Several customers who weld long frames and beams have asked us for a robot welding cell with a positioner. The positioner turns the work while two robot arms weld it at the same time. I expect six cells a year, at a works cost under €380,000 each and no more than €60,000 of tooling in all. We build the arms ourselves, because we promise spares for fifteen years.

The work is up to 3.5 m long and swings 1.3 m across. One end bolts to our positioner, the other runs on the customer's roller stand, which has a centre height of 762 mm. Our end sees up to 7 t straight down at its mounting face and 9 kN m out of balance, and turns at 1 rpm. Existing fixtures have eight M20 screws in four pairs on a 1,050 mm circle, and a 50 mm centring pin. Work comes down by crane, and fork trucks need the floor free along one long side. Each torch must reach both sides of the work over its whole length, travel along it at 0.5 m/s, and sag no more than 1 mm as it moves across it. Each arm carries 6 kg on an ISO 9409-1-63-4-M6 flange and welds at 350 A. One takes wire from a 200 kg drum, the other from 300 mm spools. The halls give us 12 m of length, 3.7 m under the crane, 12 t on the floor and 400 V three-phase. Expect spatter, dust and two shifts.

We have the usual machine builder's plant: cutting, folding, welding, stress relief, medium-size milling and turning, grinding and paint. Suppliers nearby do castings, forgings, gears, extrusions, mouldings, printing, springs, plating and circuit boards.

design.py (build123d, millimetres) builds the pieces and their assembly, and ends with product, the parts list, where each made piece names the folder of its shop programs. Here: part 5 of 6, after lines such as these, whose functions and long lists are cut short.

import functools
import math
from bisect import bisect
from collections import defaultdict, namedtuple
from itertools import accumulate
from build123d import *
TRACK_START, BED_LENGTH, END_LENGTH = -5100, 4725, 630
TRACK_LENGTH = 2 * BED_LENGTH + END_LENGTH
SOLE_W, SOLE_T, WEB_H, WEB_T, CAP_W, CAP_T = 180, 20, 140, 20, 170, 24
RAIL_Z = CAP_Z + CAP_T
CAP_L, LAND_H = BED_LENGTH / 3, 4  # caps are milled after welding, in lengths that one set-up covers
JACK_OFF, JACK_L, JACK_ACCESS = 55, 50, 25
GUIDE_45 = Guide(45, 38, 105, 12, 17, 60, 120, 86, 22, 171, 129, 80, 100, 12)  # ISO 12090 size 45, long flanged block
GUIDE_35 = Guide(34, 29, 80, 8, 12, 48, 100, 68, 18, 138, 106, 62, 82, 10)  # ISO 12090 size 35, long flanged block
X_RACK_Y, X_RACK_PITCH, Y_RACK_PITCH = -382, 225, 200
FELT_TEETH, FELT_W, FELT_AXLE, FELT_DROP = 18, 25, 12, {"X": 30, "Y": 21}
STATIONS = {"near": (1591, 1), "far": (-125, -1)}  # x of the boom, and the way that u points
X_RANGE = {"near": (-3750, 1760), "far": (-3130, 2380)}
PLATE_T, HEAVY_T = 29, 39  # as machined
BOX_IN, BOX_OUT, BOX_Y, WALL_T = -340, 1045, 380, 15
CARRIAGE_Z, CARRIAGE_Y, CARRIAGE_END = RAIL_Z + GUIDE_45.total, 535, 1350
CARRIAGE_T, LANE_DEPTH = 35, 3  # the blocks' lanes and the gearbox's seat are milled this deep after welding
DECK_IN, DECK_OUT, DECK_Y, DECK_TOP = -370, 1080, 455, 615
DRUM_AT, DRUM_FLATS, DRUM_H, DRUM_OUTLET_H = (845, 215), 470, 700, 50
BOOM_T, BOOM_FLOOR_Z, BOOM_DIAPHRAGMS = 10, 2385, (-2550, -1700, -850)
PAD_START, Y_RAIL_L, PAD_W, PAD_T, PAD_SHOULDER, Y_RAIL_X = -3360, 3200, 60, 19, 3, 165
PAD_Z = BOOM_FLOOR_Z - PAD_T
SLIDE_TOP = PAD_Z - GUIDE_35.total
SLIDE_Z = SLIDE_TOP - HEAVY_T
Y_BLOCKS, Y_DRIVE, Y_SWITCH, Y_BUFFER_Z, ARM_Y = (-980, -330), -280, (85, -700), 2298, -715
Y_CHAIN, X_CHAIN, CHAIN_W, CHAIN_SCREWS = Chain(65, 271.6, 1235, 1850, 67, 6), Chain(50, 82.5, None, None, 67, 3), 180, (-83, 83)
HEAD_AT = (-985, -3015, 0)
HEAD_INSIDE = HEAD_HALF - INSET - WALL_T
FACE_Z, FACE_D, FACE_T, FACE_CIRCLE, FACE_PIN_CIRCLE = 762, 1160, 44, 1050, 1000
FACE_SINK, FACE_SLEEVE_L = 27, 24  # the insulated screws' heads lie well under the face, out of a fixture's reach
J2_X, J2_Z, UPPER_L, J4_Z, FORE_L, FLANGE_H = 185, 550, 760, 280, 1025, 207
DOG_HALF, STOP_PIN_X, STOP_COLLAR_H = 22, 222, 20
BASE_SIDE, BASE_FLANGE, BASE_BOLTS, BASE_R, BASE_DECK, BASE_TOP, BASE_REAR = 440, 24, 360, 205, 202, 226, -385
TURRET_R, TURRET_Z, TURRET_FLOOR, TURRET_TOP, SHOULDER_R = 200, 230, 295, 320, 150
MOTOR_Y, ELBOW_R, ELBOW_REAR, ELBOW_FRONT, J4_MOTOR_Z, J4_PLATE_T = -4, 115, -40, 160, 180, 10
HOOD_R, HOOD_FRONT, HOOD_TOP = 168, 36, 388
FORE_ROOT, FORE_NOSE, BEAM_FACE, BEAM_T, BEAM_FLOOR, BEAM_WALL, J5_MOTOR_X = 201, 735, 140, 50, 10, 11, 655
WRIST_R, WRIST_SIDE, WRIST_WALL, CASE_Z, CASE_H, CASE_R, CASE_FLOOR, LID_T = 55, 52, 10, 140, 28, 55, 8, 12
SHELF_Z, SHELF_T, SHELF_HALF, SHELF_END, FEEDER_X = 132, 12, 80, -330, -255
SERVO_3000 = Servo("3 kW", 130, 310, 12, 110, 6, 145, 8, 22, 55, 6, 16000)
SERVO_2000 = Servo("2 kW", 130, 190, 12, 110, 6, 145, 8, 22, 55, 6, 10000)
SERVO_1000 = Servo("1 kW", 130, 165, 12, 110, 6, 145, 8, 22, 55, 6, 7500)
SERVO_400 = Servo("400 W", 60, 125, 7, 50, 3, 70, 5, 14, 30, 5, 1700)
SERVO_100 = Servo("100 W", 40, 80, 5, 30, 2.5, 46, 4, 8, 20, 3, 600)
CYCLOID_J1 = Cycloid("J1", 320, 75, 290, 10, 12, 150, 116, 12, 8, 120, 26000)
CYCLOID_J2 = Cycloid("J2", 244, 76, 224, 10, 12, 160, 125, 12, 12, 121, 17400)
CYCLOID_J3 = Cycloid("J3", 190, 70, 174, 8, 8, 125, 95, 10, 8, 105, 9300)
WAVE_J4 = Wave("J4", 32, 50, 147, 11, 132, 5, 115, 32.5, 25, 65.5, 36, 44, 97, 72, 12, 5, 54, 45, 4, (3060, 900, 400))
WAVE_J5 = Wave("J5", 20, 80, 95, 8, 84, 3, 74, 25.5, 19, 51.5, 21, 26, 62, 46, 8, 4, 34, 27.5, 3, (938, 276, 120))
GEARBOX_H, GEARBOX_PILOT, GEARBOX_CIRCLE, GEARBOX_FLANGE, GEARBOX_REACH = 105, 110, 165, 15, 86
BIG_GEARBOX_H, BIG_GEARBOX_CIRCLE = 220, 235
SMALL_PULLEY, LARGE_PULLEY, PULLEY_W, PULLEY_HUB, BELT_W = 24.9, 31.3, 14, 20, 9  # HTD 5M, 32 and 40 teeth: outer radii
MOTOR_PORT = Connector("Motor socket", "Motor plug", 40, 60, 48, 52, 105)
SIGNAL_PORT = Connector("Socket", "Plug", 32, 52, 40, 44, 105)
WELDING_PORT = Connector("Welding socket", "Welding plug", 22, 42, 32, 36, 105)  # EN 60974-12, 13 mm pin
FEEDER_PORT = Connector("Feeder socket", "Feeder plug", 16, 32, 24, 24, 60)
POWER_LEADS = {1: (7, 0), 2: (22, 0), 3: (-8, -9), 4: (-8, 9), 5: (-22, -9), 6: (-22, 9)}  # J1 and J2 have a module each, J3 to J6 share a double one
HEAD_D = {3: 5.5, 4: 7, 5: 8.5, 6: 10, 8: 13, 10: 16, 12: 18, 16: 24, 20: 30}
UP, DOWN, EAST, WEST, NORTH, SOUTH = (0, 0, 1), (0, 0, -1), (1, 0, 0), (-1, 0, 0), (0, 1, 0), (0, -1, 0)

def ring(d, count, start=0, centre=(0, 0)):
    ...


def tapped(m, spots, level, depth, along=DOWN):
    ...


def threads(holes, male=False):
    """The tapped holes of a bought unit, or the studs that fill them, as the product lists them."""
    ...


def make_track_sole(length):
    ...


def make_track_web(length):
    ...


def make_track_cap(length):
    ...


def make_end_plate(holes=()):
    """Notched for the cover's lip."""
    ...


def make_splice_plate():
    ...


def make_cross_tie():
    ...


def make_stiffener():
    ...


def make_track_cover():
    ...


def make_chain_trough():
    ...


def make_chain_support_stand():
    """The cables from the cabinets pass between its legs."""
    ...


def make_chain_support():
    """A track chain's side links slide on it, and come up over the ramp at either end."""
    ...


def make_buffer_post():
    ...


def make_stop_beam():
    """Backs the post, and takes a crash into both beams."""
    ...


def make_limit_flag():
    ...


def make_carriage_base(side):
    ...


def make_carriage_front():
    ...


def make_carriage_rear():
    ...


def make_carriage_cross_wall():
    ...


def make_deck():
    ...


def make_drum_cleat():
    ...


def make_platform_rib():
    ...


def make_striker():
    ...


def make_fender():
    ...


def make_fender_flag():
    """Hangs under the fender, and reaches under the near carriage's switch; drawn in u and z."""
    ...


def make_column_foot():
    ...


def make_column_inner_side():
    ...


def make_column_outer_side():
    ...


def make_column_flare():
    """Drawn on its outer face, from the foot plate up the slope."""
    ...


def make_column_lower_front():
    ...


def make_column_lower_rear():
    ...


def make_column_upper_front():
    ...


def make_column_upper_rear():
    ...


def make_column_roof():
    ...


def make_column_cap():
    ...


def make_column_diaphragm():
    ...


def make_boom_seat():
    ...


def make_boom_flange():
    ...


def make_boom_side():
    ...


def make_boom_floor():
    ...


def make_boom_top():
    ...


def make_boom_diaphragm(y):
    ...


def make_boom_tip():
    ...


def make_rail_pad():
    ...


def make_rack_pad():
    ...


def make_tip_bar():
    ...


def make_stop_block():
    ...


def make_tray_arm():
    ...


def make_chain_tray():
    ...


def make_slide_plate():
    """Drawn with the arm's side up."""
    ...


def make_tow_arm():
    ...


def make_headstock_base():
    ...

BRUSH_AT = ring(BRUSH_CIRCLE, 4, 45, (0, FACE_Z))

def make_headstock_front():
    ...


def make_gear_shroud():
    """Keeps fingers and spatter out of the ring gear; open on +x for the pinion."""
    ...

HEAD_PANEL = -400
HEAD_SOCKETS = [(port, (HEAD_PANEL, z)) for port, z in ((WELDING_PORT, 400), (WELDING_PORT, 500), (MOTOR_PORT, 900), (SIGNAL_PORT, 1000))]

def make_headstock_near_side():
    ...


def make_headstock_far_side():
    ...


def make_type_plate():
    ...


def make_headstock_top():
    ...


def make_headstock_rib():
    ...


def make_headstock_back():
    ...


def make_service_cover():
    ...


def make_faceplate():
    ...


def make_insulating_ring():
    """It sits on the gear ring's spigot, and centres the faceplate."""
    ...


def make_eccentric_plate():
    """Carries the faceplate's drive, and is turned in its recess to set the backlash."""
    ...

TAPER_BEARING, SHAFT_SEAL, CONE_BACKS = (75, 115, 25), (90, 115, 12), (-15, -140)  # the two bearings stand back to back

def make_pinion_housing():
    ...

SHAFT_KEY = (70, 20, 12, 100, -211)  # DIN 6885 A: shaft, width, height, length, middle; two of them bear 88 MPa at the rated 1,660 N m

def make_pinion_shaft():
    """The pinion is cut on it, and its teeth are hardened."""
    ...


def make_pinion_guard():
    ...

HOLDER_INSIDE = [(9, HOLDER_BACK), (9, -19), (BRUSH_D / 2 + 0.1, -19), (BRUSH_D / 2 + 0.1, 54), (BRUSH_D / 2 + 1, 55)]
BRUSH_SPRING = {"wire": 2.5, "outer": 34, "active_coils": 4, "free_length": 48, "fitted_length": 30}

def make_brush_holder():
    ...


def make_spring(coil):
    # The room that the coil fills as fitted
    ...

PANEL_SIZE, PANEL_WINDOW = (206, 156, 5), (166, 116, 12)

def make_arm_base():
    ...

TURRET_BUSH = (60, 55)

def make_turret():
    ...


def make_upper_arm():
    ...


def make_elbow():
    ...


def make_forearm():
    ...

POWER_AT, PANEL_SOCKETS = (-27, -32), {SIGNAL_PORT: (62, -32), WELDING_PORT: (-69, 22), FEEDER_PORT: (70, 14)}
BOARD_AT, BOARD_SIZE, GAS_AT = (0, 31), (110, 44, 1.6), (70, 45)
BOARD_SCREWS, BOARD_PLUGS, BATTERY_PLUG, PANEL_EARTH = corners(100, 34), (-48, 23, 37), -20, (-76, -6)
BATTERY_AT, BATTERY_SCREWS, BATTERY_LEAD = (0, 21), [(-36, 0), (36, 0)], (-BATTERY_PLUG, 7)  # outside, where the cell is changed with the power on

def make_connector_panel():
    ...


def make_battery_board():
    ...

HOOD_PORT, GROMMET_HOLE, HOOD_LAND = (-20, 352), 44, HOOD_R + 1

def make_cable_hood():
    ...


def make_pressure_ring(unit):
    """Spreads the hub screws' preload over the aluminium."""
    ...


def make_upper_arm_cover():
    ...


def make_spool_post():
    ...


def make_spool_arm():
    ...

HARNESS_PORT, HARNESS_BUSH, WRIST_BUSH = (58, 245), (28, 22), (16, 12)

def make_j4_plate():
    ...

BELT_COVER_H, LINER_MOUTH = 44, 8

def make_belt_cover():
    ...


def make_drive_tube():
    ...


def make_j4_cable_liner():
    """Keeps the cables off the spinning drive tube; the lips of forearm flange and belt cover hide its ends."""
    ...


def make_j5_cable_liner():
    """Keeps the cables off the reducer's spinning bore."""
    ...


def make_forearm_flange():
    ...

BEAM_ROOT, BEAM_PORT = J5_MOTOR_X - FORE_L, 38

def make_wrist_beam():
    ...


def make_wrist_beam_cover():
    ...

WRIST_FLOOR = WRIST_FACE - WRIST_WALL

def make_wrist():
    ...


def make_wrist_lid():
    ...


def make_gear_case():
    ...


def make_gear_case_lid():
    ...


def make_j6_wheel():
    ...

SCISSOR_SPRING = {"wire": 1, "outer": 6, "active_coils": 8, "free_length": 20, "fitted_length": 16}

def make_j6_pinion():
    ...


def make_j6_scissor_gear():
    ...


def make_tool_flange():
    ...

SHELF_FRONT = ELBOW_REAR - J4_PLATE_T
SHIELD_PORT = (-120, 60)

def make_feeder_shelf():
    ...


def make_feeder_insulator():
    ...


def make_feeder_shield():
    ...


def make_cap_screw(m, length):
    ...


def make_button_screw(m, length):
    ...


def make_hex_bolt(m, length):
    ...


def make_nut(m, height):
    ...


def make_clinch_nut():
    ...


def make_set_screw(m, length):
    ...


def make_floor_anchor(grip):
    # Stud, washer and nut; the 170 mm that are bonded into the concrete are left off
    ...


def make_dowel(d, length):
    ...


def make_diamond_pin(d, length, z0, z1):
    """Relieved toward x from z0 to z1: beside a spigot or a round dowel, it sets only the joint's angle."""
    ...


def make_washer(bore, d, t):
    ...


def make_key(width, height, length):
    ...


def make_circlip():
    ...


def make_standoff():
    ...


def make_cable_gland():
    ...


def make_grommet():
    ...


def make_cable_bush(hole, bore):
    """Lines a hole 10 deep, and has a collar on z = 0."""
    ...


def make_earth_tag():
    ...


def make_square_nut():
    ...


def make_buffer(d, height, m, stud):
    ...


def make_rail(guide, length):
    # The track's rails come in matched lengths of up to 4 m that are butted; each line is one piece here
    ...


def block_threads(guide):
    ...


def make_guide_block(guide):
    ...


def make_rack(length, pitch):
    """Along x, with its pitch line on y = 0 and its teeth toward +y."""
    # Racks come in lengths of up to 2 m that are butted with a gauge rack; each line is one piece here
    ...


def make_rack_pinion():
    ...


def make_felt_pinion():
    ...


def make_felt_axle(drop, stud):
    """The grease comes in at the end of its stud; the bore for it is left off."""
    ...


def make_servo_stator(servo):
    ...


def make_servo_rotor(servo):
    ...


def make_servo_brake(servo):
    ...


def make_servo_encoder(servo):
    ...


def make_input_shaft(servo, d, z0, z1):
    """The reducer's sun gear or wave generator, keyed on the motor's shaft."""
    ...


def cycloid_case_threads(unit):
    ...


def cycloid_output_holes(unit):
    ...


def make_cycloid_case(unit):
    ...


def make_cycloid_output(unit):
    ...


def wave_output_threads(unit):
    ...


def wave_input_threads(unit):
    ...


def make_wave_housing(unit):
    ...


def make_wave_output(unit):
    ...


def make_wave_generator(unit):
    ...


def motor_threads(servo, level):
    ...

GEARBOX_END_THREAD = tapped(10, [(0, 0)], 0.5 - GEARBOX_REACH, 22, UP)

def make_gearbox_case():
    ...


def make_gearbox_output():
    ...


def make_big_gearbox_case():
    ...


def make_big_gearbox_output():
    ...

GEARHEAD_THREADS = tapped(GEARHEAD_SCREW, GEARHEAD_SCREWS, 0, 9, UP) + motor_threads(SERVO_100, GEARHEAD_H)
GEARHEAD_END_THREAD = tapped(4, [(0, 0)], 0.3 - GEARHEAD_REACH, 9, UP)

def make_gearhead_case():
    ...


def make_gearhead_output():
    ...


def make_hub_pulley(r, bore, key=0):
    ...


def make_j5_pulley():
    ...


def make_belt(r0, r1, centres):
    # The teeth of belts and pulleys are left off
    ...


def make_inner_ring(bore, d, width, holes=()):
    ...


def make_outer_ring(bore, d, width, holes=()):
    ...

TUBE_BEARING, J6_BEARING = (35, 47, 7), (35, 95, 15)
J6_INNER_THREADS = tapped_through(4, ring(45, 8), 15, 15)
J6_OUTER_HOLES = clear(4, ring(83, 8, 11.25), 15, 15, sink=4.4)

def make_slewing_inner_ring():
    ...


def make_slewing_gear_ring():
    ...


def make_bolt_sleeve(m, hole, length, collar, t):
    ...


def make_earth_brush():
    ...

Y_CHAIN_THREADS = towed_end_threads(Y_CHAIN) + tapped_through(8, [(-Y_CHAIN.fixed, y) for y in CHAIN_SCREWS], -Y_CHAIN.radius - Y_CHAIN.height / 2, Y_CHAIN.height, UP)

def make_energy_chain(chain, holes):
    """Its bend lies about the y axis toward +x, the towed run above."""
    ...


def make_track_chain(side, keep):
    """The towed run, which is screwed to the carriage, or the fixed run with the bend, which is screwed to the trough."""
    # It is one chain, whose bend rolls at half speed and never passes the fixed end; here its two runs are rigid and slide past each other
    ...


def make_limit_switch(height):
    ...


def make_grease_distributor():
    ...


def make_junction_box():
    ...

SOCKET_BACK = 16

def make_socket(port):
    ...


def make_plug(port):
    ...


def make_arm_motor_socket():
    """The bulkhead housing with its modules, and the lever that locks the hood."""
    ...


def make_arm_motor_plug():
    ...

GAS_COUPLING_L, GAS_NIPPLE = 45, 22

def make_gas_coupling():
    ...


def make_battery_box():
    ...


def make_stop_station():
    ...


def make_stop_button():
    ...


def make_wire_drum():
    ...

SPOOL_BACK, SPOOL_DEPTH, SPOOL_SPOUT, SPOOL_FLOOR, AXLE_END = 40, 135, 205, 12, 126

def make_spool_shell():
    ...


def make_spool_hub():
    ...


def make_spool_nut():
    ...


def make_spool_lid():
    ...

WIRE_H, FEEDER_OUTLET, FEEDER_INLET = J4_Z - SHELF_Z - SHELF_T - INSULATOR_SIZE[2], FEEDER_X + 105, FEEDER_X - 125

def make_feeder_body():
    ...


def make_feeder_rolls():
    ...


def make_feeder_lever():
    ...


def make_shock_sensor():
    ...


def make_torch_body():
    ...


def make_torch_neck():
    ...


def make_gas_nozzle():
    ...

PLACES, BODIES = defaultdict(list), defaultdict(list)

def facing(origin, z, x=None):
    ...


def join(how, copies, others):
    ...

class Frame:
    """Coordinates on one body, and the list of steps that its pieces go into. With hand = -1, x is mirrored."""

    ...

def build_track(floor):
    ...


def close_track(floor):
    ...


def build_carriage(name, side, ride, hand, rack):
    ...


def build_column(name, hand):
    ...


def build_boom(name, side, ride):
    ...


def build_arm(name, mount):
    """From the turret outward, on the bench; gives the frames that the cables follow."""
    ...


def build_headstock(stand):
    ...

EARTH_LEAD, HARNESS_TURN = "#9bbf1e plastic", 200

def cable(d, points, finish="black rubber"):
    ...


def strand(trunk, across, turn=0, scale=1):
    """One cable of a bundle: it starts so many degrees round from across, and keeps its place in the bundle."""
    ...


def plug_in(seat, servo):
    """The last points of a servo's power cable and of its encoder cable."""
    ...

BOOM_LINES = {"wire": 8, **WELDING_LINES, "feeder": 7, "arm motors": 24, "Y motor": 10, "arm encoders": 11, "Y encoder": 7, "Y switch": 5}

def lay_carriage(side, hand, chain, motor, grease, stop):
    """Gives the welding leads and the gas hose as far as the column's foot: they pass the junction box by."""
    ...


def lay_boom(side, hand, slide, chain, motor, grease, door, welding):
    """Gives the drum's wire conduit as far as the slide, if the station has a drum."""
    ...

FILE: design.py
def lay_arm(conduit, base, door, earth, turret, spool, upper, elbow, feeder, fore, beam, wrist, tool, seats):
    motors, encoders, welding, control = (door.at(Pos(*p, PANEL_SIZE[2] - SOCKET_BACK)) for p in (POWER_AT, *PANEL_SOCKETS.values()))
    pin = lambda socket, turn, circle=24: socket.via((*ring(circle, 1, turn)[0], 0, DOWN))
    power = {k: motors.via((*p, 0, DOWN)) for k, p in POWER_LEADS.items()}
    plugs = {k: plug_in(seats[k], servo) for k, servo in enumerate((SERVO_2000, SERVO_2000, SERVO_1000, SERVO_400, SERVO_400, SERVO_100), 1)}
    (hood_x, hood_z), port_x, port_z = HOOD_PORT, SHIELD_PORT[0], SHELF_Z + SHIELD_PORT[1]
    shoulder = (base.via((-240, -25, 60, (1, -0.3, 0)), (-100, -92, 70, EAST), (0, -58, 115, (0.2, 0.7, 0.7)), (0, -20, BASE_DECK, UP), spread=5)
                + turret.via((0, -18, TURRET_TOP - 2, UP), (-5, -62, hood_z + 10, SOUTH), (hood_x, -HOOD_R, hood_z, SOUTH), (hood_x + 15, -HOOD_R - 35, hood_z + 50, (0.3, 0, 1)), spread=5))
    for d, turn, starts, first, second in zip((9, 5), (0, 180), ((power[1], power[2]), (pin(encoders, 60), pin(encoders, 120))), plugs[1], plugs[2]):
        cable(d, starts[0] + first)
        cable(d, starts[1] + strand(shoulder, base.way(UP), turn) + second)
    cable(4, earth + motors.via((-48, -15, -10, DOWN), (-42, -2, -27, (0.4, 1, 0)), (-35, 11, -10, UP), (-35, 11, 0, UP)), EARTH_LEAD)
    for x, turn in zip(BOARD_PLUGS, (30, 90, 150)):  # 5 V to the battery board, and its backed-up feeds to the encoders
        cable(3, pin(encoders, turn) + door.via((-x / 2, 5, -45, (-x, 50, 0)), (-x, BOARD_AT[1], -10 - BOARD_SIZE[2], UP)))
    x, y = BATTERY_LEAD
    cable(3, door.via((x, y, PANEL_SIZE[2], DOWN), (x, y, -22, DOWN), (x, (y + BOARD_AT[1]) / 2, -34, NORTH), (x, BOARD_AT[1], -22, UP), (x, BOARD_AT[1], -10 - BOARD_SIZE[2], UP)))  # from the cell

    j2_loop = (turret.via((hood_x, HOOD_LAND + 3, hood_z, NORTH), (60, 275, hood_z - 20, (0.85, 0.2, -0.2)), (255, 275, 470, (0, -0.3, 1)), spread=13.4)
               + upper.via((5, 10, 92, (0.75, -0.05, -0.65)), spread=13.4))
    j3_loop = (upper.via((UPPER_L - 25, 5, 95, (0.65, 0.05, 0.7)), spread=13.4)
               + elbow.via((-55, 255, 90, (-0.45, 0, 0.9)), (port_x + 15, 180, port_z - 5, (-0.3, -1, 0.35)), (port_x, SHELF_HALF + 8, port_z, SOUTH), spread=13.4))
    trunk = (base.via((-240, 25, 62, (1, 0.3, 0)), (-150, 82, 62, (1, 0.6, 0)), (-70, 106, 72, EAST), (4, 60, 112, (0.2, -0.7, 0.7)), (0, 8, BASE_DECK - 8, UP), spread=13.4)
             + turret.via((0, 5, TURRET_TOP - 16, UP), (-2, 22.5, hood_z - 5.5, (-0.1, 1, 1)), (-8, 65, hood_z + 12, (-0.1, 1, 0)), spread=13.4)
             + j2_loop + upper.via((110, 0, 62, EAST), (UPPER_L - 130, 0, 58, EAST), spread=13.4) + j3_loop + elbow.via((port_x, SHELF_HALF - 3, port_z, SOUTH), spread=13.4))
    for free in (j2_loop, j3_loop):
        cable(42, free, "black plastic")  # corrugated conduit

    def lead(start, turn, more=(), scale=1):
        return start + strand([*trunk, *more], base.way(UP), HARNESS_TURN + turn, scale)

    to_j3 = elbow.via((port_x - 5, -60, port_z - 15, SOUTH), (port_x - 10, -112, 120, DOWN), (port_x - 10, -112, 60, DOWN), spread=5)
    to_j4 = elbow.via((port_x + 10, 48, 218, (0.45, -0.1, 0.9)), (SHELF_FRONT - 20, *HARNESS_PORT, EAST), (ELBOW_REAR + 15, *HARNESS_PORT, EAST), spread=4)
    to_nose = (elbow.via((port_x - 16, 36, 232, (-0.1, -0.5, 0.85)), (SHELF_FRONT - BELT_COVER_H - LINER_MOUTH, 0, J4_Z, EAST), spread=10.1)
               + fore.via((FORE_ROOT + 20, 0, 0, EAST), spread=10.1) + fore.via((520, 45, -10, EAST), spread=6))
    to_j6 = (fore.via((610, 70, -BEAM_PORT - 4, EAST), spread=2.2) + beam.via((BEAM_ROOT, BEAM_PORT, -30, UP), (BEAM_ROOT, BEAM_PORT, 6, UP), (BEAM_ROOT + 25, BEAM_PORT, 24, EAST), (-110, BEAM_PORT - 3, 24, EAST),
                                                                                (-15, 13, 59, (0.75, -0.65, 0)), (0, 0, 41, DOWN), spread=2.2) + wrist.via((0, WRIST_FLOOR, 0, SOUTH), (16, 93, -3, (1, -0.1, -0.3)), spread=2.2))
    cable(9, lead(power[3], 100, to_j3) + plugs[3][0])
    cable(5, lead(pin(encoders, 180), 206, to_j3) + plugs[3][1])
    cable(5, lead(power[4], 155, to_j4) + elbow.via((26, 62, 204, DOWN)) + plugs[4][0])
    cable(4, lead(pin(encoders, 240), 252, to_j4) + elbow.via((72, 54, 206, DOWN)) + plugs[4][1])
    cable(5, lead(power[5], 180, to_nose) + plugs[5][0])
    cable(4, lead(pin(encoders, 300), 230, to_nose) + plugs[5][1])
    cable(4, lead(power[6], 133, to_nose + to_j6) + wrist.via((41, 88, 36, UP)) + plugs[6][0])
    cable(4, lead(pin(encoders, 0), 275, to_nose + to_j6[:-1]) + wrist.via((17, 92, -11, (1, -0.15, -0.15)), (36, 86, 6, (0, -0.1, 1))) + plugs[6][1])
    # 70 mm2 of welding cable lie at the bundle's rim, between the gas hose and the feeder's lead
    cable(16, lead(pin(welding, 0, 0), 0, scale=0.72) + feeder.via((FEEDER_OUTLET - 15, 0, WIRE_H - 17, UP)))
    cable(6, lead(pin(control, 0, 0), 305) + feeder.via((FEEDER_X + 65, 38, 95, WEST)))  # the feeder's motor and valve, and the shock sensor
    cable(8, lead(door.via((*GAS_AT, PANEL_SIZE[2] - GAS_NIPPLE, DOWN)), 62) + feeder.via((-128, -36, 110, UP), (-185, -20, 208, WEST), (FEEDER_X - 73, -20, 208, WEST)))  # shielding gas
    bight = fore.via((FORE_NOSE - 15, 0, 12, (1, 0, 0.35)), (900, 0, 62, EAST)) + wrist.via((12, 0, 10, (-0.3, 0, 1)), (0, 0, CASE_Z - 10, UP)) + tool.via((0, 0, -5, UP))
    cable(15, feeder.via((FEEDER_OUTLET, 0, WIRE_H, EAST)) + fore.via((FORE_ROOT + 20, 0, 0, EAST), (J5_MOTOR_X, -4, 0, EAST)) + bight)  # the torch cable: current, gas and wire
    cable(23, bight[:-1])  # its sleeve against spatter, from the nose to the gear case

    # The wire's way hangs in a bow that is long enough for the arm's whole reach: 2.1 m from the spool, or 2.5 m from the slide
    inlet = feeder.via((FEEDER_INLET - 190, -25, WIRE_H + 45, (0.8, 0.25, -0.55)), (FEEDER_INLET, 0, WIRE_H, EAST))
    if conduit:
        cable(BOOM_LINES["wire"], conduit + base.via((-560, -600, 200, UP)) + feeder.via((-60, -520, 330, (-0.35, 0.3, 0.9)), (-380, -310, 540, (-0.85, 0.5, 0)), (-630, -120, 370, (-0.2, 0.45, -0.85))) + inlet, "clear")
    else:
        cable(5, spool.via((SPOOL_SPOUT + 35, 0, SPOOL_BACK / 2, EAST)) + turret.via((-400, -225, 1290, (-0.65, 0, 0.75))) + feeder.via((-280, -215, 750, WEST), (-680, -130, 470, (-0.25, 0.25, -0.95))) + inlet, "clear")


def lay_headstock(stand, motor, earth, stops):
    inner = HEAD_INSIDE + WALL_T - SOCKET_BACK
    level = lambda k: HEAD_SOCKETS[k][1][1]
    socket = lambda k, rise=0: stand.via((HEAD_PANEL, inner, level(k) + rise, SOUTH))
    for y, z in BRUSH_AT:  # the welding current's return, 35 mm2 from each brush
        cable(12, socket(z > FACE_Z, math.copysign(6, y)) + stand.via((-130, y, z, EAST), (HOLDER_INSIDE[1][1] + BRUSH_SPRING["fitted_length"], y, z, EAST)))
    for d, k, end in zip((10, 7), (2, 3), plug_in(motor, SERVO_2000)):
        cable(d, socket(k) + stand.via((-420 - 40 * k, 300, 1200, UP)) + end)
    cable(4, earth + stand.via((HEAD_PANEL, inner - 40, level(2) - 42, UP), (HEAD_PANEL, inner, level(2) - 12, NORTH)), EARTH_LEAD)
    for rise, y, stop in zip((9, -9), (inner - 100, -200), stops):
        cable(5, socket(3, rise) + stand.via((HEAD_PANEL, y, 1130, (0, min(y, 0), 200))) + stop.via((0, 0, -50, UP), (0, 0, 0, UP)))


def build_cell():
    floor = Frame("ground")
    rack = build_track(floor)
    for name, (x, side) in STATIONS.items():
        ride = floor.at(Pos(x, 0, RAIL_Z)).hinge(f"{name} X", EAST, X_RANGE[name], "slide").at(Pos(0, 0, -RAIL_Z))
        hand = Frame(ride.body, Pos(x, 0, 0), hand=side)
        carriage = build_carriage(name, side, ride, hand, rack)
        stop = build_column(name, hand)
        if side < 0:
            join("rests", hand.put("Wire drum", Pos(*DRUM_AT, DECK_TOP), travel=3000), ["Deck-2"])  # between the column's foot and the cleat
        slide, *boom = build_boom(name, side, ride)
        arm = build_arm(name, slide.at(facing((0, ARM_Y, SLIDE_Z), DOWN, (-side, 0, 0))))
        welding = lay_carriage(side, hand, *carriage, stop)
        lay_arm(lay_boom(side, hand, slide, *boom, arm["door"], welding), **arm)
    close_track(floor)
    stand = floor.at(Pos(HEAD_AT))
    lay_headstock(stand, *build_headstock(stand))


def copies(name, piece):
    return [place * piece for place in PLACES[name]]


def made(name, material, finish):
    return {name: {"folder": name.lower().replace(" ", "_"), "material": material, "finish": finish}}


def bought(what, finish, grams, material="steel", holes=(), stud=None, male=(), **words):
    listed = threads(holes) + threads(tapped(stud[0], [(0, 0)], 0, stud[1]) if stud else male, True)
    return {"bought": what, "material": material, "finish": finish, "grams": grams, **({"threads": listed} if listed else {}), **words}


if __name__ == "__main__":
    build_cell()
    assembly = Compound(children=[
        *copies("Track sole", make_track_sole(BED_LENGTH)),  # Track sole
        *copies("End sole", make_track_sole(END_LENGTH)),  # End sole
        *copies("Track web", make_track_web(BED_LENGTH)),  # Track web
        *copies("End web", make_track_web(END_LENGTH)),  # End web
        *copies("Track cap", make_track_cap(CAP_L)),  # Track cap
        *copies("End cap", make_track_cap(END_LENGTH)),  # End cap
        *copies("Splice plate", make_splice_plate()),  # Splice plate
        *copies("End plate", make_end_plate()),  # End plate
        *copies("Cross tie", make_cross_tie()),  # Cross tie
        *copies("Stiffener", make_stiffener()),  # Stiffener
        *copies("Buffer post", make_buffer_post()),  # Buffer post
        *copies("Stop beam", make_stop_beam()),  # Stop beam
        *copies("Limit flag", make_limit_flag()),  # Limit flag
        *copies("Track cover", make_track_cover()),  # Track cover
        *copies("Chain trough", make_chain_trough()),  # Chain trough
        *copies("Chain support", make_chain_support()),  # Chain support
        *copies("Chain support stand", make_chain_support_stand()),  # Chain support stand
        *copies("Service cover", make_service_cover()),  # Service cover
        *copies("Gear shroud", make_gear_shroud()),  # Gear shroud
        *copies("Carriage base", make_carriage_base(1)),  # Carriage base
        *copies("Far carriage base", make_carriage_base(-1)),  # Far carriage base
        *copies("Carriage front", make_carriage_front()),  # Carriage front
        *copies("Carriage rear", make_carriage_rear()),  # Carriage rear
        *copies("Carriage cross wall", make_carriage_cross_wall()),  # Carriage cross wall
        *copies("Deck", make_deck()),  # Deck
        *copies("Drum cleat", make_drum_cleat()),  # Drum cleat
        *copies("Platform rib", make_platform_rib()),  # Platform rib
        *copies("Striker", make_striker()),  # Striker
        *copies("Fender", make_fender()),  # Fender
        *copies("Fender flag", make_fender_flag()),  # Fender flag
        *copies("Column foot", make_column_foot()),  # Column foot
        *copies("Column inner side", make_column_inner_side()),  # Column inner side
        *copies("Column outer side", make_column_outer_side()),  # Column outer side
        *copies("Column flare", make_column_flare()),  # Column flare

        *copies("Column lower front", make_column_lower_front()),  # Column lower front
        *copies("Column lower rear", make_column_lower_rear()),  # Column lower rear
        *copies("Column upper front", make_column_upper_front()),  # Column upper front
        *copies("Column upper rear", make_column_upper_rear()),  # Column upper rear
        *copies("Column roof", make_column_roof()),  # Column roof
        *copies("Column cap", make_column_cap()),  # Column cap
        *copies("Column diaphragm", make_column_diaphragm()),  # Column diaphragm
        *copies("Boom flange", make_boom_flange()),  # Boom flange
        *copies("Boom side", make_boom_side()),  # Boom side
        *copies("Boom floor", make_boom_floor()),  # Boom floor
        *copies("Boom top", make_boom_top()),  # Boom top
        *copies("Boom outer diaphragm", make_boom_diaphragm(BOOM_DIAPHRAGMS[0])),  # Boom outer diaphragm
        *copies("Boom middle diaphragm", make_boom_diaphragm(BOOM_DIAPHRAGMS[1])),  # Boom middle diaphragm
        *copies("Boom inner diaphragm", make_boom_diaphragm(BOOM_DIAPHRAGMS[2])),  # Boom inner diaphragm
        *copies("Boom tip", make_boom_tip()),  # Boom tip
        *copies("Stop block", make_stop_block()),  # Stop block
        *copies("Tray arm", make_tray_arm()),  # Tray arm
        *copies("Slide plate", make_slide_plate()),  # Slide plate
        *copies("Tow arm", make_tow_arm()),  # Tow arm
        *copies("Headstock base", make_headstock_base()),  # Headstock base
        *copies("Headstock front", make_headstock_front()),  # Headstock front
        *copies("Headstock near side", make_headstock_near_side()),  # Headstock near side
        *copies("Headstock far side", make_headstock_far_side()),  # Headstock far side
        *copies("Headstock top", make_headstock_top()),  # Headstock top
        *copies("Headstock rib", make_headstock_rib()),  # Headstock rib
        *copies("Headstock back", make_headstock_back()),  # Headstock back
        *copies("Boom seat", make_boom_seat()),  # Boom seat
        *copies("Rail pad", make_rail_pad()),  # Rail pad
        *copies("Rack pad", make_rack_pad()),  # Rack pad
        *copies("Tip bar", make_tip_bar()),  # Tip bar
        *copies("Faceplate", make_faceplate()),  # Faceplate
        *copies("Chain tray", make_chain_tray()),  # Chain tray
        *copies("Type plate", make_type_plate()),  # Type plate
        *copies("Insulating ring", make_insulating_ring()),  # Insulating ring
        *copies("Brush holder", make_brush_holder()),  # Brush holder
        *copies("Feeder insulator", make_feeder_insulator()),  # Feeder insulator
        *copies("Brush spring", make_spring(BRUSH_SPRING)),  # Brush spring
        *copies("Pinion housing", make_pinion_housing()),  # Pinion housing
        *copies("Eccentric plate", make_eccentric_plate()),  # Eccentric plate
        *copies("Pinion shaft", make_pinion_shaft()),  # Pinion shaft
        *copies("J6 wheel", make_j6_wheel()),  # J6 wheel
        *copies("J6 pinion", make_j6_pinion()),  # J6 pinion
        *copies("J6 scissor gear", make_j6_scissor_gear()),  # J6 scissor gear
        *copies("Scissor spring", make_spring(SCISSOR_SPRING)),  # Scissor spring
        *copies("Tool flange", make_tool_flange()),  # Tool flange
        *copies("Drive tube", make_drive_tube()),  # Drive tube
        *copies("J4 cable liner", make_j4_cable_liner()),  # J4 cable liner
        *copies("J5 cable liner", make_j5_cable_liner()),  # J5 cable liner
        *copies("Pinion guard", make_pinion_guard()),  # Pinion guard
        *copies("Arm base", make_arm_base()),  # Arm base
        *copies("Turret", make_turret()),  # Turret
        *copies("Upper arm", make_upper_arm()),  # Upper arm
        *copies("Elbow", make_elbow()),  # Elbow
        *copies("Forearm", make_forearm()),  # Forearm
        *copies("Connector panel", make_connector_panel()),  # Connector panel
        *copies("J2 pressure ring", make_pressure_ring(CYCLOID_J2)),  # J2 pressure ring
        *copies("J3 pressure ring", make_pressure_ring(CYCLOID_J3)),  # J3 pressure ring
        *copies("Battery board", make_battery_board()),  # Battery board
        *copies("Cable hood", make_cable_hood()),  # Cable hood
        *copies("Belt cover", make_belt_cover()),  # Belt cover
        *copies("Spool post", make_spool_post()),  # Spool post
        *copies("Spool arm", make_spool_arm()),  # Spool arm
        *copies("J4 plate", make_j4_plate()),  # J4 plate
        *copies("Forearm flange", make_forearm_flange()),  # Forearm flange
        *copies("Wrist beam", make_wrist_beam()),  # Wrist beam
        *copies("Wrist beam cover", make_wrist_beam_cover()),  # Wrist beam cover
        *copies("Wrist", make_wrist()),  # Wrist
        *copies("Gear case", make_gear_case()),  # Gear case
        *copies("Gear case lid", make_gear_case_lid()),  # Gear case lid
        *copies("Feeder shelf", make_feeder_shelf()),  # Feeder shelf
        *copies("Wrist lid", make_wrist_lid()),  # Wrist lid
        *copies("Upper arm cover", make_upper_arm_cover()),  # Upper arm cover
        *copies("Feeder shield", make_feeder_shield()),  # Feeder shield
        *copies("X rail", make_rail(GUIDE_45, TRACK_LENGTH)),  # X rail
        *copies("X block", make_guide_block(GUIDE_45)),  # X block
        *copies("X rack", make_rack(TRACK_LENGTH, X_RACK_PITCH)),  # X rack
        *copies("X gearbox case", make_gearbox_case()),  # X gearbox case
        *copies("X gearbox output", make_gearbox_output()),  # X gearbox output
        *copies("X gearbox sun", make_input_shaft(SERVO_2000, 40, 40.4, 85)),  # X gearbox sun
        *copies("Y rail", make_rail(GUIDE_35, Y_RAIL_L)),  # Y rail
        *copies("Y block", make_guide_block(GUIDE_35)),  # Y block
        *copies("Y rack", make_rack(Y_RAIL_L, Y_RACK_PITCH)),  # Y rack
        *copies("Y gearbox case", make_gearbox_case()),  # Y gearbox case
        *copies("Y gearbox output", make_gearbox_output()),  # Y gearbox output
        *copies("Y gearbox sun", make_input_shaft(SERVO_2000, 40, 40.4, 85)),  # Y gearbox sun
        *copies("Rack pinion", make_rack_pinion()),  # Rack pinion
        *copies("Pinion washer", make_washer(11, 44, 4)),  # Pinion washer
        *copies("Felt pinion", make_felt_pinion()),  # Felt pinion
        *copies("X felt axle", make_felt_axle(FELT_DROP["X"], CARRIAGE_T)),  # X felt axle
        *copies("Y felt axle", make_felt_axle(FELT_DROP["Y"], HEAVY_T)),  # Y felt axle
        *copies("Servo 3 kW stator", make_servo_stator(SERVO_3000)),  # Servo 3 kW stator
        *copies("Servo 3 kW rotor", make_servo_rotor(SERVO_3000)),  # Servo 3 kW rotor
        *copies("Servo 3 kW brake", make_servo_brake(SERVO_3000)),  # Servo 3 kW brake
        *copies("Servo 3 kW encoder", make_servo_encoder(SERVO_3000)),  # Servo 3 kW encoder
        *copies("Servo 2 kW stator", make_servo_stator(SERVO_2000)),  # Servo 2 kW stator
        *copies("Servo 2 kW rotor", make_servo_rotor(SERVO_2000)),  # Servo 2 kW rotor
        *copies("Servo 2 kW brake", make_servo_brake(SERVO_2000)),  # Servo 2 kW brake
        *copies("Servo 2 kW encoder", make_servo_encoder(SERVO_2000)),  # Servo 2 kW encoder
        *copies("Servo 1 kW stator", make_servo_stator(SERVO_1000)),  # Servo 1 kW stator
        *copies("Servo 1 kW rotor", make_servo_rotor(SERVO_1000)),  # Servo 1 kW rotor
        *copies("Servo 1 kW brake", make_servo_brake(SERVO_1000)),  # Servo 1 kW brake
        *copies("Servo 1 kW encoder", make_servo_encoder(SERVO_1000)),  # Servo 1 kW encoder
        *copies("Servo 400 W stator", make_servo_stator(SERVO_400)),  # Servo 400 W stator
        *copies("Servo 400 W rotor", make_servo_rotor(SERVO_400)),  # Servo 400 W rotor
        *copies("Servo 400 W brake", make_servo_brake(SERVO_400)),  # Servo 400 W brake
        *copies("Servo 400 W encoder", make_servo_encoder(SERVO_400)),  # Servo 400 W encoder
        *copies("Servo 100 W stator", make_servo_stator(SERVO_100)),  # Servo 100 W stator
        *copies("Servo 100 W rotor", make_servo_rotor(SERVO_100)),  # Servo 100 W rotor
        *copies("Servo 100 W brake", make_servo_brake(SERVO_100)),  # Servo 100 W brake
        *copies("Servo 100 W encoder", make_servo_encoder(SERVO_100)),  # Servo 100 W encoder
        *copies("J1 reducer case", make_cycloid_case(CYCLOID_J1)),  # J1 reducer case
        *copies("J1 reducer output", make_cycloid_output(CYCLOID_J1)),  # J1 reducer output
        *copies("J1 reducer input", make_input_shaft(SERVO_2000, 48, 0, 49.8)),  # J1 reducer input
        *copies("J2 reducer case", make_cycloid_case(CYCLOID_J2)),  # J2 reducer case
        *copies("J2 reducer output", make_cycloid_output(CYCLOID_J2)),  # J2 reducer output
        *copies("J2 reducer input", make_input_shaft(SERVO_2000, 40, 0, 49.8)),  # J2 reducer input
        *copies("J3 reducer case", make_cycloid_case(CYCLOID_J3)),  # J3 reducer case
        *copies("J3 reducer output", make_cycloid_output(CYCLOID_J3)),  # J3 reducer output
        *copies("J3 reducer input", make_input_shaft(SERVO_2000, 40, 0, 49.8)),  # J3 reducer input
        *copies("J4 reducer housing", make_wave_housing(WAVE_J4)),  # J4 reducer housing
        *copies("J4 reducer output", make_wave_output(WAVE_J4)),  # J4 reducer output
        *copies("J4 wave generator", make_wave_generator(WAVE_J4)),  # J4 wave generator
        *copies("J5 reducer housing", make_wave_housing(WAVE_J5)),  # J5 reducer housing
        *copies("J5 reducer output", make_wave_output(WAVE_J5)),  # J5 reducer output
        *copies("J5 wave generator", make_wave_generator(WAVE_J5)),  # J5 wave generator
        *copies("J6 gearhead case", make_gearhead_case()),  # J6 gearhead case
        *copies("J6 gearhead output", make_gearhead_output()),  # J6 gearhead output
        *copies("J6 wave generator", make_input_shaft(SERVO_100, 16, 20.4, 37.5)),  # J6 wave generator
        *copies("Headstock gearbox case", make_big_gearbox_case()),  # Headstock gearbox case
        *copies("Headstock gearbox output", make_big_gearbox_output()),  # Headstock gearbox output
        *copies("Headstock gearbox sun", make_input_shaft(SERVO_2000, 40, 120.4, 200)),  # Headstock gearbox sun
        *copies("Motor pulley", make_hub_pulley(SMALL_PULLEY, SERVO_400.shaft, SERVO_400.key)),  # Motor pulley
        *copies("Tube pulley", make_hub_pulley(LARGE_PULLEY, TUBE_BEARING[0])),  # Tube pulley
        *copies("J5 pulley", make_j5_pulley()),  # J5 pulley
        *copies("J4 belt", make_belt(SMALL_PULLEY, LARGE_PULLEY, J4_Z - J4_MOTOR_Z)),  # J4 belt
        *copies("J5 belt", make_belt(SMALL_PULLEY, SMALL_PULLEY, -BEAM_ROOT)),  # J5 belt
        *copies("Tube bearing inner ring", make_inner_ring(*TUBE_BEARING)),  # Tube bearing inner ring
        *copies("Tube bearing outer ring", make_outer_ring(*TUBE_BEARING)),  # Tube bearing outer ring
        *copies("Taper bearing cone", make_inner_ring(*TAPER_BEARING)),  # Taper bearing cone
        *copies("Taper bearing cup", make_outer_ring(*TAPER_BEARING)),  # Taper bearing cup
        *copies("J6 bearing inner ring", make_inner_ring(*J6_BEARING, J6_INNER_THREADS)),  # J6 bearing inner ring
        *copies("J6 bearing outer ring", make_outer_ring(*J6_BEARING, J6_OUTER_HOLES)),  # J6 bearing outer ring
        *copies("Slewing inner ring", make_slewing_inner_ring()),  # Slewing inner ring
        *copies("Slewing gear ring", make_slewing_gear_ring()),  # Slewing gear ring
        *copies("Shaft seal", make_washer(*SHAFT_SEAL)),  # Shaft seal
        *copies("Circlip", make_circlip()),  # Circlip
        *copies("Key 20x12x100", make_key(*SHAFT_KEY[1:4])),  # Key 20x12x100
        *copies("Bolt sleeve", make_bolt_sleeve(16, 20, FACE_SLEEVE_L, 34, 3)),  # Bolt sleeve
        *copies("Feeder sleeve", make_bolt_sleeve(8, 11, 14, 20, 2)),  # Feeder sleeve
        *copies("Earth brush", make_earth_brush()),  # Earth brush
        *copies("Track chain", make_track_chain(1, Keep.TOP)),  # Track chain
        *copies("Track chain fixed run", make_track_chain(1, Keep.BOTTOM)),  # Track chain fixed run
        *copies("Far track chain", make_track_chain(-1, Keep.TOP)),  # Far track chain
        *copies("Far track chain fixed run", make_track_chain(-1, Keep.BOTTOM)),  # Far track chain fixed run
        *copies("Boom chain", make_energy_chain(Y_CHAIN, Y_CHAIN_THREADS)),  # Boom chain
        *copies("X limit switch", make_limit_switch(CARRIAGE_Z - RAIL_Z)),  # X limit switch
        *copies("Y limit switch", make_limit_switch(PAD_Z - SLIDE_TOP - 3)),  # Y limit switch
        *copies("Grease distributor", make_grease_distributor()),  # Grease distributor
        *copies("Junction box", make_junction_box()),  # Junction box
        *copies("Socket", make_socket(SIGNAL_PORT)),  # Socket
        *copies("Plug", make_plug(SIGNAL_PORT)),  # Plug
        *copies("Motor socket", make_socket(MOTOR_PORT)),  # Motor socket
        *copies("Motor plug", make_plug(MOTOR_PORT)),  # Motor plug
        *copies("Arm motor socket", make_arm_motor_socket()),  # Arm motor socket
        *copies("Arm motor plug", make_arm_motor_plug()),  # Arm motor plug
        *copies("Welding socket", make_socket(WELDING_PORT)),  # Welding socket
        *copies("Welding plug", make_plug(WELDING_PORT)),  # Welding plug
        *copies("Feeder socket", make_socket(FEEDER_PORT)),  # Feeder socket
        *copies("Feeder plug", make_plug(FEEDER_PORT)),  # Feeder plug
        *copies("Gas coupling", make_gas_coupling()),  # Gas coupling
        *copies("Battery box", make_battery_box()),  # Battery box
        *copies("Stop station", make_stop_station()),  # Stop station
        *copies("Stop button", make_stop_button()),  # Stop button
        *copies("Cable gland", make_cable_gland()),  # Cable gland
        *copies("Track buffer", make_buffer(100, 60, 16, 20)),  # Track buffer
        *copies("Boom buffer", make_buffer(50, 50, 10, 28)),  # Boom buffer
        *copies("Track anchor", make_floor_anchor(SOLE_T)),  # Track anchor
        *copies("Headstock anchor", make_floor_anchor(HEAVY_T)),  # Headstock anchor
        *copies("Wire drum", make_wire_drum()),  # Wire drum
        *copies("Spool shell", make_spool_shell()),  # Spool shell
        *copies("Spool hub", make_spool_hub()),  # Spool hub
        *copies("Spool nut", make_spool_nut()),  # Spool nut
        *copies("Spool lid", make_spool_lid()),  # Spool lid
        *copies("Feeder body", make_feeder_body()),  # Feeder body
        *copies("Feeder rolls", make_feeder_rolls()),  # Feeder rolls
        *copies("Feeder lever", make_feeder_lever()),  # Feeder lever
        *copies("Shock sensor", make_shock_sensor()),  # Shock sensor
        *copies("Torch body", make_torch_body()),  # Torch body
        *copies("Torch neck", make_torch_neck()),  # Torch neck
        *copies("Gas nozzle", make_gas_nozzle()),  # Gas nozzle
        *copies("Grommet", make_grommet()),  # Grommet
        *copies("Standoff", make_standoff()),  # Standoff
        *copies("Washer 4x25", make_washer(4.3, 25, 1)),  # Washer 4x25
        *copies("Stop collar", make_washer(16.5, HEAD_D[16], STOP_COLLAR_H)),  # Stop collar
        *copies("Washer 13x30", make_washer(13, 30, 6)),  # Washer 13x30
        *copies("Turret bush", make_cable_bush(*TURRET_BUSH)),  # Turret bush
        *copies("Harness bush", make_cable_bush(*HARNESS_BUSH)),  # Harness bush
        *copies("Wrist bush", make_cable_bush(*WRIST_BUSH)),  # Wrist bush
        *copies("Felt ring", make_washer(56, 66, 4)),  # Felt ring
        *copies("Bearing shim", make_washer(75.2, 90, 1)),  # Bearing shim
        *copies("Square nut M5", make_square_nut()),  # Square nut M5
        *copies("Earth tag", make_earth_tag()),  # Earth tag
        *copies("Bolt M16x60", make_hex_bolt(16, 60)),  # Bolt M16x60
        *copies("Bolt M20x55", make_hex_bolt(20, 55)),  # Bolt M20x55
        *copies("Button screw M4x8", make_button_screw(4, 8)),  # Button screw M4x8
        *copies("Button screw M4x10", make_button_screw(4, 10)),  # Button screw M4x10
        *copies("Button screw M5x8", make_button_screw(5, 8)),  # Button screw M5x8
        *copies("Button screw M6x16", make_button_screw(6, 16)),  # Button screw M6x16
        *copies("Stand screw, thread lock", make_button_screw(6, 16)),  # Stand screw, thread lock
        *copies("Screw M3x6", make_cap_screw(3, 6)),  # Screw M3x6
        *copies("Screw M3x8", make_cap_screw(3, 8)),  # Screw M3x8
        *copies("Screw M3x12", make_cap_screw(3, 12)),  # Screw M3x12
        *copies("Screw M3x16", make_cap_screw(3, 16)),  # Screw M3x16
        *copies("Screw M4x8", make_cap_screw(4, 8)),  # Screw M4x8
        *copies("Screw M4x10", make_cap_screw(4, 10)),  # Screw M4x10
        *copies("Screw M4x12", make_cap_screw(4, 12)),  # Screw M4x12
        *copies("Screw M4x16", make_cap_screw(4, 16)),  # Screw M4x16
        *copies("Screw M4x20", make_cap_screw(4, 20)),  # Screw M4x20
        *copies("Screw M4x30", make_cap_screw(4, 30)),  # Screw M4x30
        *copies("Screw M4x45", make_cap_screw(4, 45)),  # Screw M4x45
        *copies("Screw M5x12", make_cap_screw(5, 12)),  # Screw M5x12
        *copies("Screw M5x20", make_cap_screw(5, 20)),  # Screw M5x20
        *copies("Screw M5x25", make_cap_screw(5, 25)),  # Screw M5x25
        *copies("Screw M5x30", make_cap_screw(5, 30)),  # Screw M5x30
        *copies("Screw M6x16", make_cap_screw(6, 16)),  # Screw M6x16
        *copies("Screw M6x20", make_cap_screw(6, 20)),  # Screw M6x20
        *copies("Screw M6x25", make_cap_screw(6, 25)),  # Screw M6x25
        *copies("Screw M6x60", make_cap_screw(6, 60)),  # Screw M6x60
        *copies("Screw M6x70", make_cap_screw(6, 70)),  # Screw M6x70
        *copies("Screw M8x12", make_cap_screw(8, 12)),  # Screw M8x12
        *copies("Screw M8x20", make_cap_screw(8, 20)),  # Screw M8x20
        *copies("Screw M8x25", make_cap_screw(8, 25)),  # Screw M8x25
        *copies("Screw M8x30", make_cap_screw(8, 30)),  # Screw M8x30
        *copies("Screw M8x35", make_cap_screw(8, 35)),  # Screw M8x35
        *copies("Screw M8x50", make_cap_screw(8, 50)),  # Screw M8x50
        *copies("Screw M8x60", make_cap_screw(8, 60)),  # Screw M8x60
        *copies("Screw M10x20", make_cap_screw(10, 20)),  # Screw M10x20
        *copies("Screw M10x35", make_cap_screw(10, 35)),  # Screw M10x35
        *copies("Screw M10x40", make_cap_screw(10, 40)),  # Screw M10x40
        *copies("Screw M10x45", make_cap_screw(10, 45)),  # Screw M10x45
        *copies("Screw M12x35", make_cap_screw(12, 35)),  # Screw M12x35
        *copies("Screw M12x40", make_cap_screw(12, 40)),  # Screw M12x40
        *copies("Screw M12x45", make_cap_screw(12, 45)),  # Screw M12x45
        *copies("Screw M12x50", make_cap_screw(12, 50)),  # Screw M12x50
        *copies("Screw M12x70", make_cap_screw(12, 70)),  # Screw M12x70
        *copies("Screw M16x50", make_cap_screw(16, 50)),  # Screw M16x50
        *copies("Screw M16x55", make_cap_screw(16, 55)),  # Screw M16x55
        *copies("Screw M20x70", make_cap_screw(20, 70)),  # Screw M20x70
        *copies("Washer M5", make_washer(5.3, 10, 1)),  # Washer M5
        *copies("Washer M8", make_washer(8.4, 16, 1.6)),  # Washer M8
        *copies("Washer M16", make_washer(17, 30, 3)),  # Washer M16
        *copies("Clinch nut M6", make_clinch_nut()),  # Clinch nut M6
        *copies("Nut M16", make_nut(16, 14.8)),  # Nut M16
        *copies("Nut M20", make_nut(20, 18)),  # Nut M20
        *copies("Set screw M5x8", make_set_screw(5, 8)),  # Set screw M5x8
        *copies("Set screw M20x50", make_set_screw(20, JACK_L)),  # Set screw M20x50
        *copies("Dowel 16x50", make_dowel(16, 50)),  # Dowel 16x50
        *copies("Dowel 12x40", make_dowel(12, 40)),  # Dowel 12x40
        *copies("Dowel 6x20", make_dowel(6, 20)),  # Dowel 6x20
        *copies("Dowel 6x12", make_diamond_pin(6, 12, 6, 12)),  # Dowel 6x12
        *copies("Dowel 4x40", make_dowel(4, 40)),  # Dowel 4x40
        *copies("Dowel 4x12", make_diamond_pin(4, 12, 0, 5)),  # Dowel 4x12
    ])

    S355, S235, ALUMINIUM, SHEET_ALUMINIUM, A356 = "structural steel S355", "mild steel S235", "aluminium 6061-T6", "aluminium 5052-H32", "aluminium A356"
    BLUE, IVORY, SLATE, BLACK, BARE = "#0f56a6 paint", "#ebe9dc paint", "#2f4a63 paint", "black paint", "ground steel"
    SERVO = "AC servo motor {}, top speed {} rpm or more, with 24 V spring brake and absolute encoder"
    TRACK_CHAIN = "energy chain 180 x 50, R82.5, 47 links, without camber, with end brackets"
    ARM_MOTOR_CONNECTOR = "heavy-duty modular power connector size 16B, 6 x 40 A and 8 x 10 A 830 V, 20 x 16 A 500 V and PE, bulkhead housing with lever and keyed hood with M32 gland"
    WORK = {"near Y": -1200, "far Y": -1200, "near J1": -70, "far J1": 70, "near J2": 77, "far J2": 80, "near J3": 36, "far J3": 37, "near J5": 205, "far J5": 205}
    product = {
        "name": "Robot welding cell with positioner",
        "yearly": 6,
        "pieces": {
            **made("Track sole", S355, BLUE),
            **made("End sole", S355, BLUE),
            **made("Track web", S355, BLUE),
            **made("End web", S355, BLUE),
            **made("Track cap", S355, BLUE),
            **made("End cap", S355, BLUE),
            **made("Splice plate", S355, BLUE),
            **made("End plate", S355, BLUE),
            **made("Cross tie", S355, BLUE),
            **made("Stiffener", S355, BLUE),
            **made("Buffer post", S355, BLUE),
            **made("Stop beam", S355, BLUE),
            **made("Limit flag", S355, BLUE),
            **made("Track cover", S235, BLUE),
            **made("Chain trough", S235, BLUE),
            **made("Chain support", S235, "zinc steel"),
            **made("Chain support stand", S235, "zinc steel"),
            **made("Service cover", S235, BLUE),
            **made("Gear shroud", S235, BLUE),
            **made("Carriage base", S355, BLUE),
            **made("Far carriage base", S355, BLUE),
            **made("Carriage front", S355, BLUE),
            **made("Carriage rear", S355, BLUE),
            **made("Carriage cross wall", S355, BLUE),
            **made("Deck", S355, BLUE),
            **made("Drum cleat", S355, BLUE),
            **made("Platform rib", S355, BLUE),
            **made("Striker", S355, BLUE),
            **made("Fender", S355, BLUE),
            **made("Fender flag", S355, BLUE),
            **made("Column foot", S355, BLUE),
            **made("Column inner side", S355, BLUE),
            **made("Column outer side", S355, BLUE),
            **made("Column flare", S355, BLUE),
            **made("Column lower front", S355, BLUE),
            **made("Column lower rear", S355, BLUE),
            **made("Column upper front", S355, BLUE),
            **made("Column upper rear", S355, BLUE),
            **made("Column roof", S355, BLUE),
            **made("Column cap", S355, BLUE),
            **made("Column diaphragm", S355, BLUE),
            **made("Boom flange", S355, BLUE),
            **made("Boom side", S355, BLUE),
            **made("Boom floor", S355, BLUE),
            **made("Boom top", S355, BLUE),
            **made("Boom outer diaphragm", S355, BLUE),
            **made("Boom middle diaphragm", S355, BLUE),
            **made("Boom inner diaphragm", S355, BLUE),
            **made("Boom tip", S355, BLUE),
            **made("Stop block", S355, BLUE),
            **made("Tray arm", S355, BLUE),
            **made("Slide plate", S355, BLUE),
            **made("Tow arm", S355, BLUE),
            **made("Headstock base", S355, BLUE),
            **made("Headstock front", S355, BLUE),
            **made("Headstock near side", S355, BLUE),
            **made("Headstock far side", S355, BLUE),
            **made("Headstock top", S355, BLUE),
            **made("Headstock rib", S355, BLUE),
            **made("Headstock back", S355, BLUE),
            **made("Boom seat", S355, BARE),
            **made("Rail pad", S355, BARE),
            **made("Rack pad", S355, BARE),
            **made("Tip bar", S355, BARE),
            **made("Faceplate", S355, "grey steel"),
            **made("Chain tray", SHEET_ALUMINIUM, "aluminium"),
            **made("Type plate", SHEET_ALUMINIUM, BLACK),
            **made("Insulating ring", "phenolic laminate", "#6b4a2b plastic"),
            **made("Brush holder", "phenolic laminate", "#6b4a2b plastic"),
            **made("Feeder insulator", "phenolic laminate", "#6b4a2b plastic"),
            **made("Brush spring", "spring steel", "blackened steel"),
            **made("Pinion housing", S355, "blackened steel"),
            **made("Eccentric plate", S355, "blackened steel"),
            **made("Pinion shaft", "alloy steel 42CrMo4", "blackened steel"),
            **made("J6 wheel", "alloy steel 42CrMo4", "blackened steel"),
            **made("J6 pinion", "alloy steel 42CrMo4", "blackened steel"),
            **made("J6 scissor gear", "alloy steel 42CrMo4", "blackened steel"),
            **made("Scissor spring", "spring steel", "blackened steel"),
            **made("Tool flange", "steel C45", "blackened steel"),
            **made("Drive tube", "steel C45", "blackened steel"),
            **made("J4 cable liner", ALUMINIUM, "aluminium"),
            **made("J5 cable liner", "PA12", "#ebe9dc plastic"),
            **made("Pinion guard", ALUMINIUM, BLUE),
            **made("Arm base", "cast iron", SLATE),
            **made("Turret", "cast iron", IVORY),
            **made("Upper arm", A356, IVORY),
            **made("Elbow", A356, IVORY),
            **made("Forearm", A356, IVORY),
            **made("Connector panel", S235, SLATE),
            **made("J2 pressure ring", S355, "zinc steel"),
            **made("J3 pressure ring", S355, "zinc steel"),
            **made("Battery board", "FR4", "green plastic"),
            **made("Cable hood", "PA12", "#ebe9dc plastic"),
            **made("Belt cover", "PA12", "#ebe9dc plastic"),
            **made("Spool post", ALUMINIUM, IVORY),
            **made("Spool arm", ALUMINIUM, IVORY),
            **made("J4 plate", ALUMINIUM, IVORY),
            **made("Forearm flange", ALUMINIUM, IVORY),
            **made("Wrist beam", ALUMINIUM, IVORY),
            **made("Wrist beam cover", ALUMINIUM, IVORY),
            **made("Wrist", ALUMINIUM, IVORY),
            **made("Gear case", ALUMINIUM, IVORY),
            **made("Gear case lid", ALUMINIUM, IVORY),
            **made("Feeder shelf", ALUMINIUM, IVORY),
            **made("Wrist lid", SHEET_ALUMINIUM, IVORY),
            **made("Upper arm cover", SHEET_ALUMINIUM, IVORY),
            **made("Feeder shield", SHEET_ALUMINIUM, IVORY),
            "X rail": bought("profile rail and carriages 45, long flanged, 10080 long", BARE, 105000),
            "X block": bought("profile rail and carriages 45, long flanged, 10080 long", BARE, 3700, holes=block_threads(GUIDE_45)),
            "X rack": bought("hardened rack module 3, 29 x 29, 10080 long", "blackened steel", 58000),
            "X gearbox case": bought("planetary gearbox 120, 28 to 1, 260 N m, 3 arcmin", BLACK, 6500, holes=motor_threads(SERVO_2000, GEARBOX_H)),
            "X gearbox output": bought("planetary gearbox 120, 28 to 1, 260 N m, 3 arcmin", BARE, 2200, holes=GEARBOX_END_THREAD),
            "X gearbox sun": bought("planetary gearbox 120, 28 to 1, 260 N m, 3 arcmin", BARE, 300),
            "Y rail": bought("profile rail and carriages 35, long flanged, 3200 long", BARE, 20200),
            "Y block": bought("profile rail and carriages 35, long flanged, 3200 long", BARE, 2060, holes=block_threads(GUIDE_35)),
            "Y rack": bought("hardened rack module 3, 29 x 29, 3200 long", "blackened steel", 18500),
            "Y gearbox case": bought("planetary gearbox 120, 60 to 1, 260 N m, 3 arcmin", BLACK, 6500, holes=motor_threads(SERVO_2000, GEARBOX_H)),
            "Y gearbox output": bought("planetary gearbox 120, 60 to 1, 260 N m, 3 arcmin", BARE, 2200, holes=GEARBOX_END_THREAD),
            "Y gearbox sun": bought("planetary gearbox 120, 60 to 1, 260 N m, 3 arcmin", BARE, 300),
            "Rack pinion": bought("hardened and ground pinion module 3, 30 teeth, for 0.1 of backlash, 45 long over its hub, bore 32 with keyway", BARE, 1400),
            "Pinion washer": bought("shaft end washer 11 x 44 x 4", "blackened steel", 45),
            "Felt pinion": bought("felt lubricating pinion module 3, 18 teeth, on a hollow axle M10", "grey felt", 25, "felt"),
            "X felt axle": bought("felt lubricating pinion module 3, 18 teeth, on a hollow axle M10", "zinc steel", 115, male=tapped(10, [(0, 0)], 0, CARRIAGE_T, UP)),
            "Y felt axle": bought("felt lubricating pinion module 3, 18 teeth, on a hollow axle M10", "zinc steel", 95, male=tapped(10, [(0, 0)], 0, HEAVY_T, UP)),
            "Servo 3 kW stator": bought(SERVO.format("3 kW", 5000), BLACK, 9000),
            "Servo 3 kW rotor": bought(SERVO.format("3 kW", 5000), BARE, 4000),
            "Servo 3 kW brake": bought(SERVO.format("3 kW", 5000), BLACK, 2500),
            "Servo 3 kW encoder": bought(SERVO.format("3 kW", 5000), "black plastic", 500),
            "Servo 2 kW stator": bought(SERVO.format("2 kW", 5000), BLACK, 5600),
            "Servo 2 kW rotor": bought(SERVO.format("2 kW", 5000), BARE, 2200),
            "Servo 2 kW brake": bought(SERVO.format("2 kW", 5000), BLACK, 1800),
            "Servo 2 kW encoder": bought(SERVO.format("2 kW", 5000), "black plastic", 400),
            "Servo 1 kW stator": bought(SERVO.format("1 kW", 5000), BLACK, 4000),
            "Servo 1 kW rotor": bought(SERVO.format("1 kW", 5000), BARE, 1500),
            "Servo 1 kW brake": bought(SERVO.format("1 kW", 5000), BLACK, 1600),
            "Servo 1 kW encoder": bought(SERVO.format("1 kW", 5000), "black plastic", 400),
            "Servo 400 W stator": bought(SERVO.format("400 W", 6000), BLACK, 900),
            "Servo 400 W rotor": bought(SERVO.format("400 W", 6000), BARE, 350),
            "Servo 400 W brake": bought(SERVO.format("400 W", 6000), BLACK, 350),
            "Servo 400 W encoder": bought(SERVO.format("400 W", 6000), "black plastic", 100),
            "Servo 100 W stator": bought(SERVO.format("100 W", 6000), BLACK, 340),
            "Servo 100 W rotor": bought(SERVO.format("100 W", 6000), BARE, 110),
            "Servo 100 W brake": bought(SERVO.format("100 W", 6000), BLACK, 130),
            "Servo 100 W encoder": bought(SERVO.format("100 W", 6000), "black plastic", 20),
            "J1 reducer case": bought("hollow cycloidal reducer 320 with main bearings and seal, 120 to 1, 980 N m", "blackened steel", 18000, holes=cycloid_case_threads(CYCLOID_J1)),
            "J1 reducer output": bought("hollow cycloidal reducer 320 with main bearings and seal, 120 to 1, 980 N m", BARE, 7600, holes=cycloid_output_holes(CYCLOID_J1)),
            "J1 reducer input": bought("hollow cycloidal reducer 320 with main bearings and seal, 120 to 1, 980 N m", BARE, 400),
            "J2 reducer case": bought("cycloidal reducer 244 with main bearings and seal, 121 to 1, 1078 N m", "blackened steel", 8500, holes=cycloid_case_threads(CYCLOID_J2)),
            "J2 reducer output": bought("cycloidal reducer 244 with main bearings and seal, 121 to 1, 1078 N m", BARE, 8500, holes=cycloid_output_holes(CYCLOID_J2)),
            "J2 reducer input": bought("cycloidal reducer 244 with main bearings and seal, 121 to 1, 1078 N m", BARE, 400),
            "J3 reducer case": bought("cycloidal reducer 190 with main bearings and seal, 105 to 1, 412 N m", "blackened steel", 4500, holes=cycloid_case_threads(CYCLOID_J3)),
            "J3 reducer output": bought("cycloidal reducer 190 with main bearings and seal, 105 to 1, 412 N m", BARE, 4400, holes=cycloid_output_holes(CYCLOID_J3)),
            "J3 reducer input": bought("cycloidal reducer 190 with main bearings and seal, 105 to 1, 412 N m", BARE, 400),
            "J4 reducer housing": bought("strain wave reducer, hollow unit 32, 50 to 1, 76 N m, bore 36", "grey steel", WAVE_J4.grams[0]),
            "J4 reducer output": bought("strain wave reducer, hollow unit 32, 50 to 1, 76 N m, bore 36", BARE, WAVE_J4.grams[1], holes=wave_output_threads(WAVE_J4)),
            "J4 wave generator": bought("strain wave reducer, hollow unit 32, 50 to 1, 76 N m, bore 36", BARE, WAVE_J4.grams[2], holes=wave_input_threads(WAVE_J4)),
            "J5 reducer housing": bought("strain wave reducer, hollow unit 20, 80 to 1, 34 N m, bore 21", "grey steel", WAVE_J5.grams[0]),

            "J5 reducer output": bought("strain wave reducer, hollow unit 20, 80 to 1, 34 N m, bore 21", BARE, WAVE_J5.grams[1], holes=wave_output_threads(WAVE_J5)),
            "J5 wave generator": bought("strain wave reducer, hollow unit 20, 80 to 1, 34 N m, bore 21", BARE, WAVE_J5.grams[2], holes=wave_input_threads(WAVE_J5)),
            "J6 gearhead case": bought("strain wave gearbox 60, size 17, 50 to 1, 16 N m", "grey steel", 480, holes=GEARHEAD_THREADS),
            "J6 gearhead output": bought("strain wave gearbox 60, size 17, 50 to 1, 16 N m", BARE, 250, holes=GEARHEAD_END_THREAD),
            "J6 wave generator": bought("strain wave gearbox 60, size 17, 50 to 1, 16 N m", BARE, 20),
            "Headstock gearbox case": bought("planetary gearbox 210 with hollow output, 320 to 1, 1700 N m", BLACK, 32000, holes=motor_threads(SERVO_2000, BIG_GEARBOX_H)),
            "Headstock gearbox output": bought("planetary gearbox 210 with hollow output, 320 to 1, 1700 N m", BARE, 13000),
            "Headstock gearbox sun": bought("planetary gearbox 210 with hollow output, 320 to 1, 1700 N m", BARE, 550),
